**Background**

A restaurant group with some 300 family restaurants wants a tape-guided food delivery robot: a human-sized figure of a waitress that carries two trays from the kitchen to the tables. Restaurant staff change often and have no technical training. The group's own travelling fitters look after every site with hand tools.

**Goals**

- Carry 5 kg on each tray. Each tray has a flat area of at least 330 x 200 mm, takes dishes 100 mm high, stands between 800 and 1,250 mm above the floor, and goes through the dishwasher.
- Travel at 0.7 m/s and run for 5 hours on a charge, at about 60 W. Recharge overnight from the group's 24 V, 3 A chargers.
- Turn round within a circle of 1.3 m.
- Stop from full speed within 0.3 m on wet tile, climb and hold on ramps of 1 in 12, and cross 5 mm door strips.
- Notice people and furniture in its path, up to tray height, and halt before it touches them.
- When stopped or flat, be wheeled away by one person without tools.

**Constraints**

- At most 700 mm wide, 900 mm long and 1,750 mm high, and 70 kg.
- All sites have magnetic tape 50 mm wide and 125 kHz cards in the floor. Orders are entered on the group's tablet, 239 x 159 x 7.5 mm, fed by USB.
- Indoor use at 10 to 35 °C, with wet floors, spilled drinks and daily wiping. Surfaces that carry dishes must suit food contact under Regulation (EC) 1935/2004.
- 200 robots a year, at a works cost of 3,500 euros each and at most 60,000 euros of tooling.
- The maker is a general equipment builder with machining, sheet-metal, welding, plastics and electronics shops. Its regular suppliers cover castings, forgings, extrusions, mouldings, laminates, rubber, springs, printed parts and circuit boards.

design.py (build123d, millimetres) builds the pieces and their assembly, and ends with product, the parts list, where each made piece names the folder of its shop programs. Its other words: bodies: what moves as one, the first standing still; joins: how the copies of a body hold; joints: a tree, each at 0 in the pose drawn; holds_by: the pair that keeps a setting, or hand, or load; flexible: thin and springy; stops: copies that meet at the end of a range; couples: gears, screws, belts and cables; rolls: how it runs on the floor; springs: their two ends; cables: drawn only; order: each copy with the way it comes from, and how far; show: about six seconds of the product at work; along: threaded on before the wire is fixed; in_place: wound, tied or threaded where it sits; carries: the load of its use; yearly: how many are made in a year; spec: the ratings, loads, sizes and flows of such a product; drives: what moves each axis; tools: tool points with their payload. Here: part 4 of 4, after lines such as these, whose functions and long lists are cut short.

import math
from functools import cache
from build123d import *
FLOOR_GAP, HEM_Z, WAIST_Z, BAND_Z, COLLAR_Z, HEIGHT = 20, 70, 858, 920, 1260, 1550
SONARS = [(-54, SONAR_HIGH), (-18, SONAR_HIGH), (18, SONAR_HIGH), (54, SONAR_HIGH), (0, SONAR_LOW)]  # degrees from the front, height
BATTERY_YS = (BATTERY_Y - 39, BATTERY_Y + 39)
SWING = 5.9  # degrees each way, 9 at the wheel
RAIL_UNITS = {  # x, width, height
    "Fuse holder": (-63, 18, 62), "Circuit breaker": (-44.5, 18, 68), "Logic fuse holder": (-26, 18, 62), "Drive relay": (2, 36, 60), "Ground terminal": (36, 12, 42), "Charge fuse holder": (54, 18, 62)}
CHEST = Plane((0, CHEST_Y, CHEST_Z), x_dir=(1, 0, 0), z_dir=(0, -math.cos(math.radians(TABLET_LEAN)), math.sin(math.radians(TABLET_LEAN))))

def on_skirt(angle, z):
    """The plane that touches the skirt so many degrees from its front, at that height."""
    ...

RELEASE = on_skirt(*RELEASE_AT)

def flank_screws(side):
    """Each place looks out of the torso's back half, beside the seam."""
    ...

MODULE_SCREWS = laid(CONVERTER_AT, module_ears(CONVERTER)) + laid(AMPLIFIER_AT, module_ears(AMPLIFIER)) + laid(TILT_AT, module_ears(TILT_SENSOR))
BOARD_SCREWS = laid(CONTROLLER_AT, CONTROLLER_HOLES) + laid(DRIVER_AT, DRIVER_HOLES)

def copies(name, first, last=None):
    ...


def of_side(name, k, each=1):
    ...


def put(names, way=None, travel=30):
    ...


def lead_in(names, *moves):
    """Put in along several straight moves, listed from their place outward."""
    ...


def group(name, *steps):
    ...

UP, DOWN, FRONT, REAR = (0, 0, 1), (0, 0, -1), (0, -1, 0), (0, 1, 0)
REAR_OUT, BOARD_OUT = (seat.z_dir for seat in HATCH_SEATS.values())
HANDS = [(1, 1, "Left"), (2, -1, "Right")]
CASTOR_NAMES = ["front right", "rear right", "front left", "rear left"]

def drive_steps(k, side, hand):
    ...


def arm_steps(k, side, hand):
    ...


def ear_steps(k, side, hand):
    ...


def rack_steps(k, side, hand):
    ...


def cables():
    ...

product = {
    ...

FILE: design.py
    # Rails. 24 V battery: two blocks in series through the 30 A link fuse > 20 A fuse > 16 A breaker, on 2.5 mm2 wire; the charging socket (3 A) joins behind the 20 A fuse, through a 5 A fuse of its own.
    #   24 V drive, 6.8 A rated, 13 A peak: breaker > drive relay > XT60 plug of the motor driver board, on 2.5 mm2 wire.
    #   24 V logic, 2 A: breaker > 3 A fuse > controller board, on 0.33 mm2 wire > power switch > converter, stop line, tape sensor, return switches and the 5 V regulator.
    #   5 V, 1 A, from the controller's regulator: processor, encoders, ultrasonic sensors, tilt sensor, card reader, face board.
    #   5 V, 5 A, from the converter: tablet and voice amplifier.
    # Each motor: an H-bridge on the driver board, by a VH plug and 1 mm2 wire. The bridge limits and reports its current.
    # Contact: the trays lead, above the ultrasonic beams. The tilt sensor reads slope and speeding up together, so the controller knows within 7 N what thrust they take, laden or not, and halts at 30 N more.
    #   A push on the upper tray lifts the front castors from 45 N (86 laden); the controller also halts if the body pitches 1.5 degrees within 45 of travel, which no ramp or 6 mm edge makes it do.
    # Each brake: 0.2 A from the stop line, by its own plug on the driver board; the controller switches both with the relay's coil. Without current they hold.
    # Each encoder, the five ultrasonic sensors, both return switches, both lever switches, the tape sensor, the tilt sensor, the reader and the tablet: a plug on the controller, where no two sockets are alike.
    # Stop button: its closed contact feeds the stop line, through the switches of both brake levers. That line holds the drive relay in and the brakes off, enables the bridges, and charges their capacitors through 47 ohm before the relay closes.
    #   Pressing the button, switching off, a blown fuse or a reset of the processor drops the relay and sets the brakes. If the drive rail stays up after a stop, the controller does not start again.
    # Power switch: its ring light is bridged to the switched terminal, and returns by the face's ground pin in the rear waist plug.
    # Speakers: from the voice amplifier, in the loom up the pole. The socket's third pin tells the controller not to drive.
    # The loom parts at the waist (in front, 9 pins: tablet and return switches; behind, 12 pins: back switches, face and speakers) and at each shoulder.
    "cables": cables(),
    # Weldments are coated before anything is clinched or screwed to them. Each arm's lead is laid in before its shells are bonded; its free end goes to the switch's terminals.
    # Service: batteries, fuses and relay through the rear hatch, boards through the board hatch, the face board from the back of the head, arms and upper body from the back of the torso.
    #   The tablet is unplugged and pushed out from behind, which bares the chest screws. Before the skirt is lifted, the release knob and its nut come off.
    #   Castors come off from below, and so does each drive unit, after its release cable, its stop screw and four block screws.
    "order": [
        put("Chassis plate-1"), put("Base ring-1", DOWN, 60), put("Battery tray-1", UP), put(copies("Chassis nut", 1, 24), UP, 10), put(copies("Chassis nut", 25, 26), DOWN, 10),
        *(put([f"Castor plate-{k}", f"Castor fork-{k}", f"Castor wheel-{k}"], DOWN, 70) for k in range(1, 5)), put(copies("Castor screw", 1, 16), DOWN, 20), put("Grommet-1", UP),
        group("tape sensor", put("Tape sensor bracket-1"), put("Tape sensor-1", FRONT), put(copies("Tape sensor screw", 1, 2), REAR, 15)),
        put("@tape sensor", DOWN, 60), put(copies("Bracket screw", 1, 2), DOWN, 15),
        put(copies("Reader spacer", 1, 2), DOWN), put("Card reader-1", DOWN), put(copies("Reader screw", 1, 2), DOWN, 40),
        *(step for hand in HANDS for step in drive_steps(*hand)),
        put(copies("Pillar", 1, 4), UP), put(copies("Pillar screw", 1, 4), DOWN), put(copies("Suspension spring", 1, 2), UP),
        group("middle deck", put("Middle deck-1"), put(copies("Grommet", 2, 4), UP),
              put(copies("Spring post", 1, 2), DOWN), put(copies("Post screw", 1, 2), UP), put(["Buffer-1", "Buffer-3"], DOWN), put(copies("Pillar", 5, 8), UP), put(copies("Pillar screw", 5, 8), DOWN)),
        put("@middle deck", UP, 140), put(copies("Deck screw", 1, 4), UP),
        *(step for k in (1, 2) for step in [group(f"stop {k}", put(f"Stop screw-{k}"), put(f"Buffer washer-{k}", UP, 60), put(f"Buffer-{2 * k}", UP, 60)), put(f"@stop {k}", DOWN, 130)]),
        group("pole top", put("Pole flange-1"), put("Pole sleeve-1", DOWN)),
        group("pole", put("Pole-1"), put("Pole foot-1", DOWN), put("@pole top", UP, 40), put(copies("Waist dowel", 1, 2), UP, 15)),
        put("@pole", UP), put(copies("Foot screw", 1, 4), UP), put(copies("Foot nut", 1, 4), DOWN, 15),
        lead_in(["Battery-1"], (0, BATTERY_YS[1] - BATTERY_YS[0], 0), (0, 0, 11), (0, 160, 0)), lead_in(["Battery-2"], (0, 0, 11), (0, 160, 0)), put(copies("Strap standoff", 1, 2), UP, 20),
        group("strap", put("Battery strap-1"), put("Battery pad-1", DOWN, 180)), lead_in(["@strap"], (0, 14, 0), (0, 0, 5), (0, 220, 0)), put(copies("Strap screw", 1, 2), UP, 20),
        put(["Link fuse-1", *copies("Cable lug", 1, 2)], UP), put(copies("Terminal screw", 1, 4), UP, 15), put(copies("Terminal cover", 1, 2), UP, 20),
        put(copies("Rail spacer", 1, 2), UP), put("Mounting rail-1", UP), put(copies("Rail screw", 1, 2), UP), put([f"{name}-1" for name in RAIL_UNITS], UP),
        group("upper deck", put("Upper deck-1"), put(copies("Board standoff", 1, len(BOARD_SCREWS)), DOWN), put(copies("Module nut", 1, len(MODULE_SCREWS)), DOWN, 10), put("Edge trim-1", UP),
              put(["Controller board-1", "Motor driver board-1"], UP), put(copies("Board screw", 1, len(BOARD_SCREWS)), UP),
              put(["Converter-1", "Voice amplifier-1", "Tilt sensor-1"], UP), put(copies("Module screw", 1, len(MODULE_SCREWS)), UP)),
        put("@upper deck", UP, 500), put(copies("Deck screw", 5, 8), UP),
        put(["Front waist socket-1", "Waist socket-1"], UP), put(copies("Waist socket nut", 1, 2), DOWN, 40), {"put": copies("Cable tie", 1, 2), "in_place": "tied"},
        group("skirt", put("Skirt-1"), put(copies("Insert", 1, 6), DOWN, 10), put(copies("Insert", 7, 10), REAR_OUT, 10), put(copies("Insert", 11, 14), BOARD_OUT, 10),
              *(put(f"{name}-{k}", on_skirt(*spot).z_dir * way) for k, spot in enumerate(SONARS, 1) for name, way in (("Ultrasonic sensor", 1), ("Sensor washer", -1), ("Sensor nut", -1)))),
        put("@skirt", UP, 880), put(copies("Hem screw", 1, 6), DOWN, 20),
        lead_in(["Release sleeve-1", "Release rod-1"], RELEASE.z_dir * -30, (-130, 0, 0), (0, 0, -35), (0, 170, 0)), put("Release nut-1", RELEASE.z_dir), put("Release knob-1", RELEASE.z_dir),
        group("rear hatch", put("Rear hatch-1"), put("Rear gasket-1", -REAR_OUT), put("Charging socket-1", REAR_OUT), put("Socket nut-1", -REAR_OUT)),
        group("board hatch", put("Board hatch-1"), put("Board gasket-1", -BOARD_OUT)),
        put("@rear hatch", REAR_OUT, 80), put(copies("Hatch screw", 1, 4), REAR_OUT, 15), put("@board hatch", BOARD_OUT, 80), put(copies("Hatch screw", 5, 8), BOARD_OUT, 15),
        group("spine", put("Spine-1"), put("Spine foot-1", DOWN), put("Head flange-1", UP), put("Neck boss-1", FRONT), put("Neck boss-2", REAR),
              *(put(f"Shoulder bar-{k}", (side, 0, 0)) for k, side, _ in HANDS), put(copies("Shoulder flange", 1, 2), REAR), put("Screen bracket-1", FRONT), put("Back bracket-1", REAR),
              put(copies("Bracket grommet", 1, 2), UP), put(copies("Shoulder dowel", 1, 4), REAR, 15), put(copies("Shoulder socket", 1, 2), REAR), put(copies("Shoulder socket nut", 1, 2), FRONT),
              put("Waist band-1", DOWN), put(copies("Band screw", 1, 4), DOWN, 70)),
        put("@spine", UP, 90), put(copies("Waist screw", 1, 4), UP, 20), put(["Front waist plug-1", "Waist plug-1"], UP, 15),
        group("front", put("Torso front-1"), *(put(f"{hand} {name} lip-1", REAR) for _, _, hand in HANDS for name in ("flank", "shoulder")),
              *(put(f"Lip insert-{k}", Plane(place).z_dir, 10) for k, place in enumerate(flank_screws(1) + flank_screws(-1), 1))),
        put("@front", FRONT, 180), put("Tablet cradle-1", CHEST.z_dir), put(copies("Chest screw", 1, 4), CHEST.z_dir, 20), put(copies("Tablet tape", 1, 4), CHEST.z_dir),
        put(["Tablet-1", "Tablet bezel-1", "Tablet display-1"], CHEST.z_dir),
        *(step for hand in HANDS for step in arm_steps(*hand)),
        group("back", put("Torso back-1"), put(["Emergency stop button-1", "Power switch-1"], REAR, 50), put(["Stop button nut-1", "Power switch nut-1"], FRONT, 50)),
        put("@back", REAR, 120), put(copies("Back screw", 1, 4), REAR, 15),
        *(put(f"Flank screw-{k}", Plane(place).z_dir, 12) for k, place in enumerate(flank_screws(1) + flank_screws(-1), 1)),
        put("Neck-1", UP, 140), put("Neck screw-1", FRONT, 15), put("Neck screw-2", REAR, 15),
        group("head frame", put("Head frame-1"), put(copies("Nape standoff", 1, 2), FRONT, 25),
              *(put(of_side("Ear nut", k, 2), (-side, 0, 0), 10) for k, side, _ in HANDS)),
        put("@head frame", UP), put(copies("Head screw", 1, 3), UP, 15), put("Neck grommet-1", UP, 90),
        *(put(f"Ear grommet-{k}", (side, 0, 0)) for k, side, _ in HANDS),
        put(copies("Face board spacer", 1, 4), FRONT, 10), put("Face board-1", FRONT),
        group("face", put("Head front-1"), put(["Crown lip-1", *copies("Cheek lip", 1, 2)], REAR, 90), put("Face mask-1", FRONT), put(copies("Face screw", 1, 4), FRONT, 15), put(copies("Face standoff", 1, 4), REAR, 15), put("Face window-1", FRONT)),
        put("@face", FRONT, 160), put(copies("Face board screw", 1, 4), REAR, 15),
        put("Head back-1", REAR, 130), put(copies("Nape screw", 1, 2), REAR, 15),
        *(step for hand in HANDS for step in ear_steps(*hand)),
        put("Tray bearer-1", UP), put(copies("Hand screw", 1, 4), UP, 15),
        *(step for hand in HANDS for step in rack_steps(*hand)),
        lead_in(["Tray-1"], (0, 0, 48), (0, -300, 0)), put("Tray-2", UP, 60),
    ],
    "show": [
        {"light": True, "seconds": 0.5},
        {"move": {"roll": 900}, "seconds": 2.5},
        {"move": {"left suspension": SWING, "right suspension": SWING}, "seconds": 0.4},
        {"move": {"left suspension": 0, "right suspension": 0}, "seconds": 0.4},
        {"move": {f"{name} swivel": 180 for name in CASTOR_NAMES}, "seconds": 0.7},
        {"move": {"roll": 0}, "seconds": 2.5},
    ],
    "spec": {"size": [608, 808, HEIGHT], "grams": 55000, "volts": 24, "watts": 60, "run_hours": 5},
}
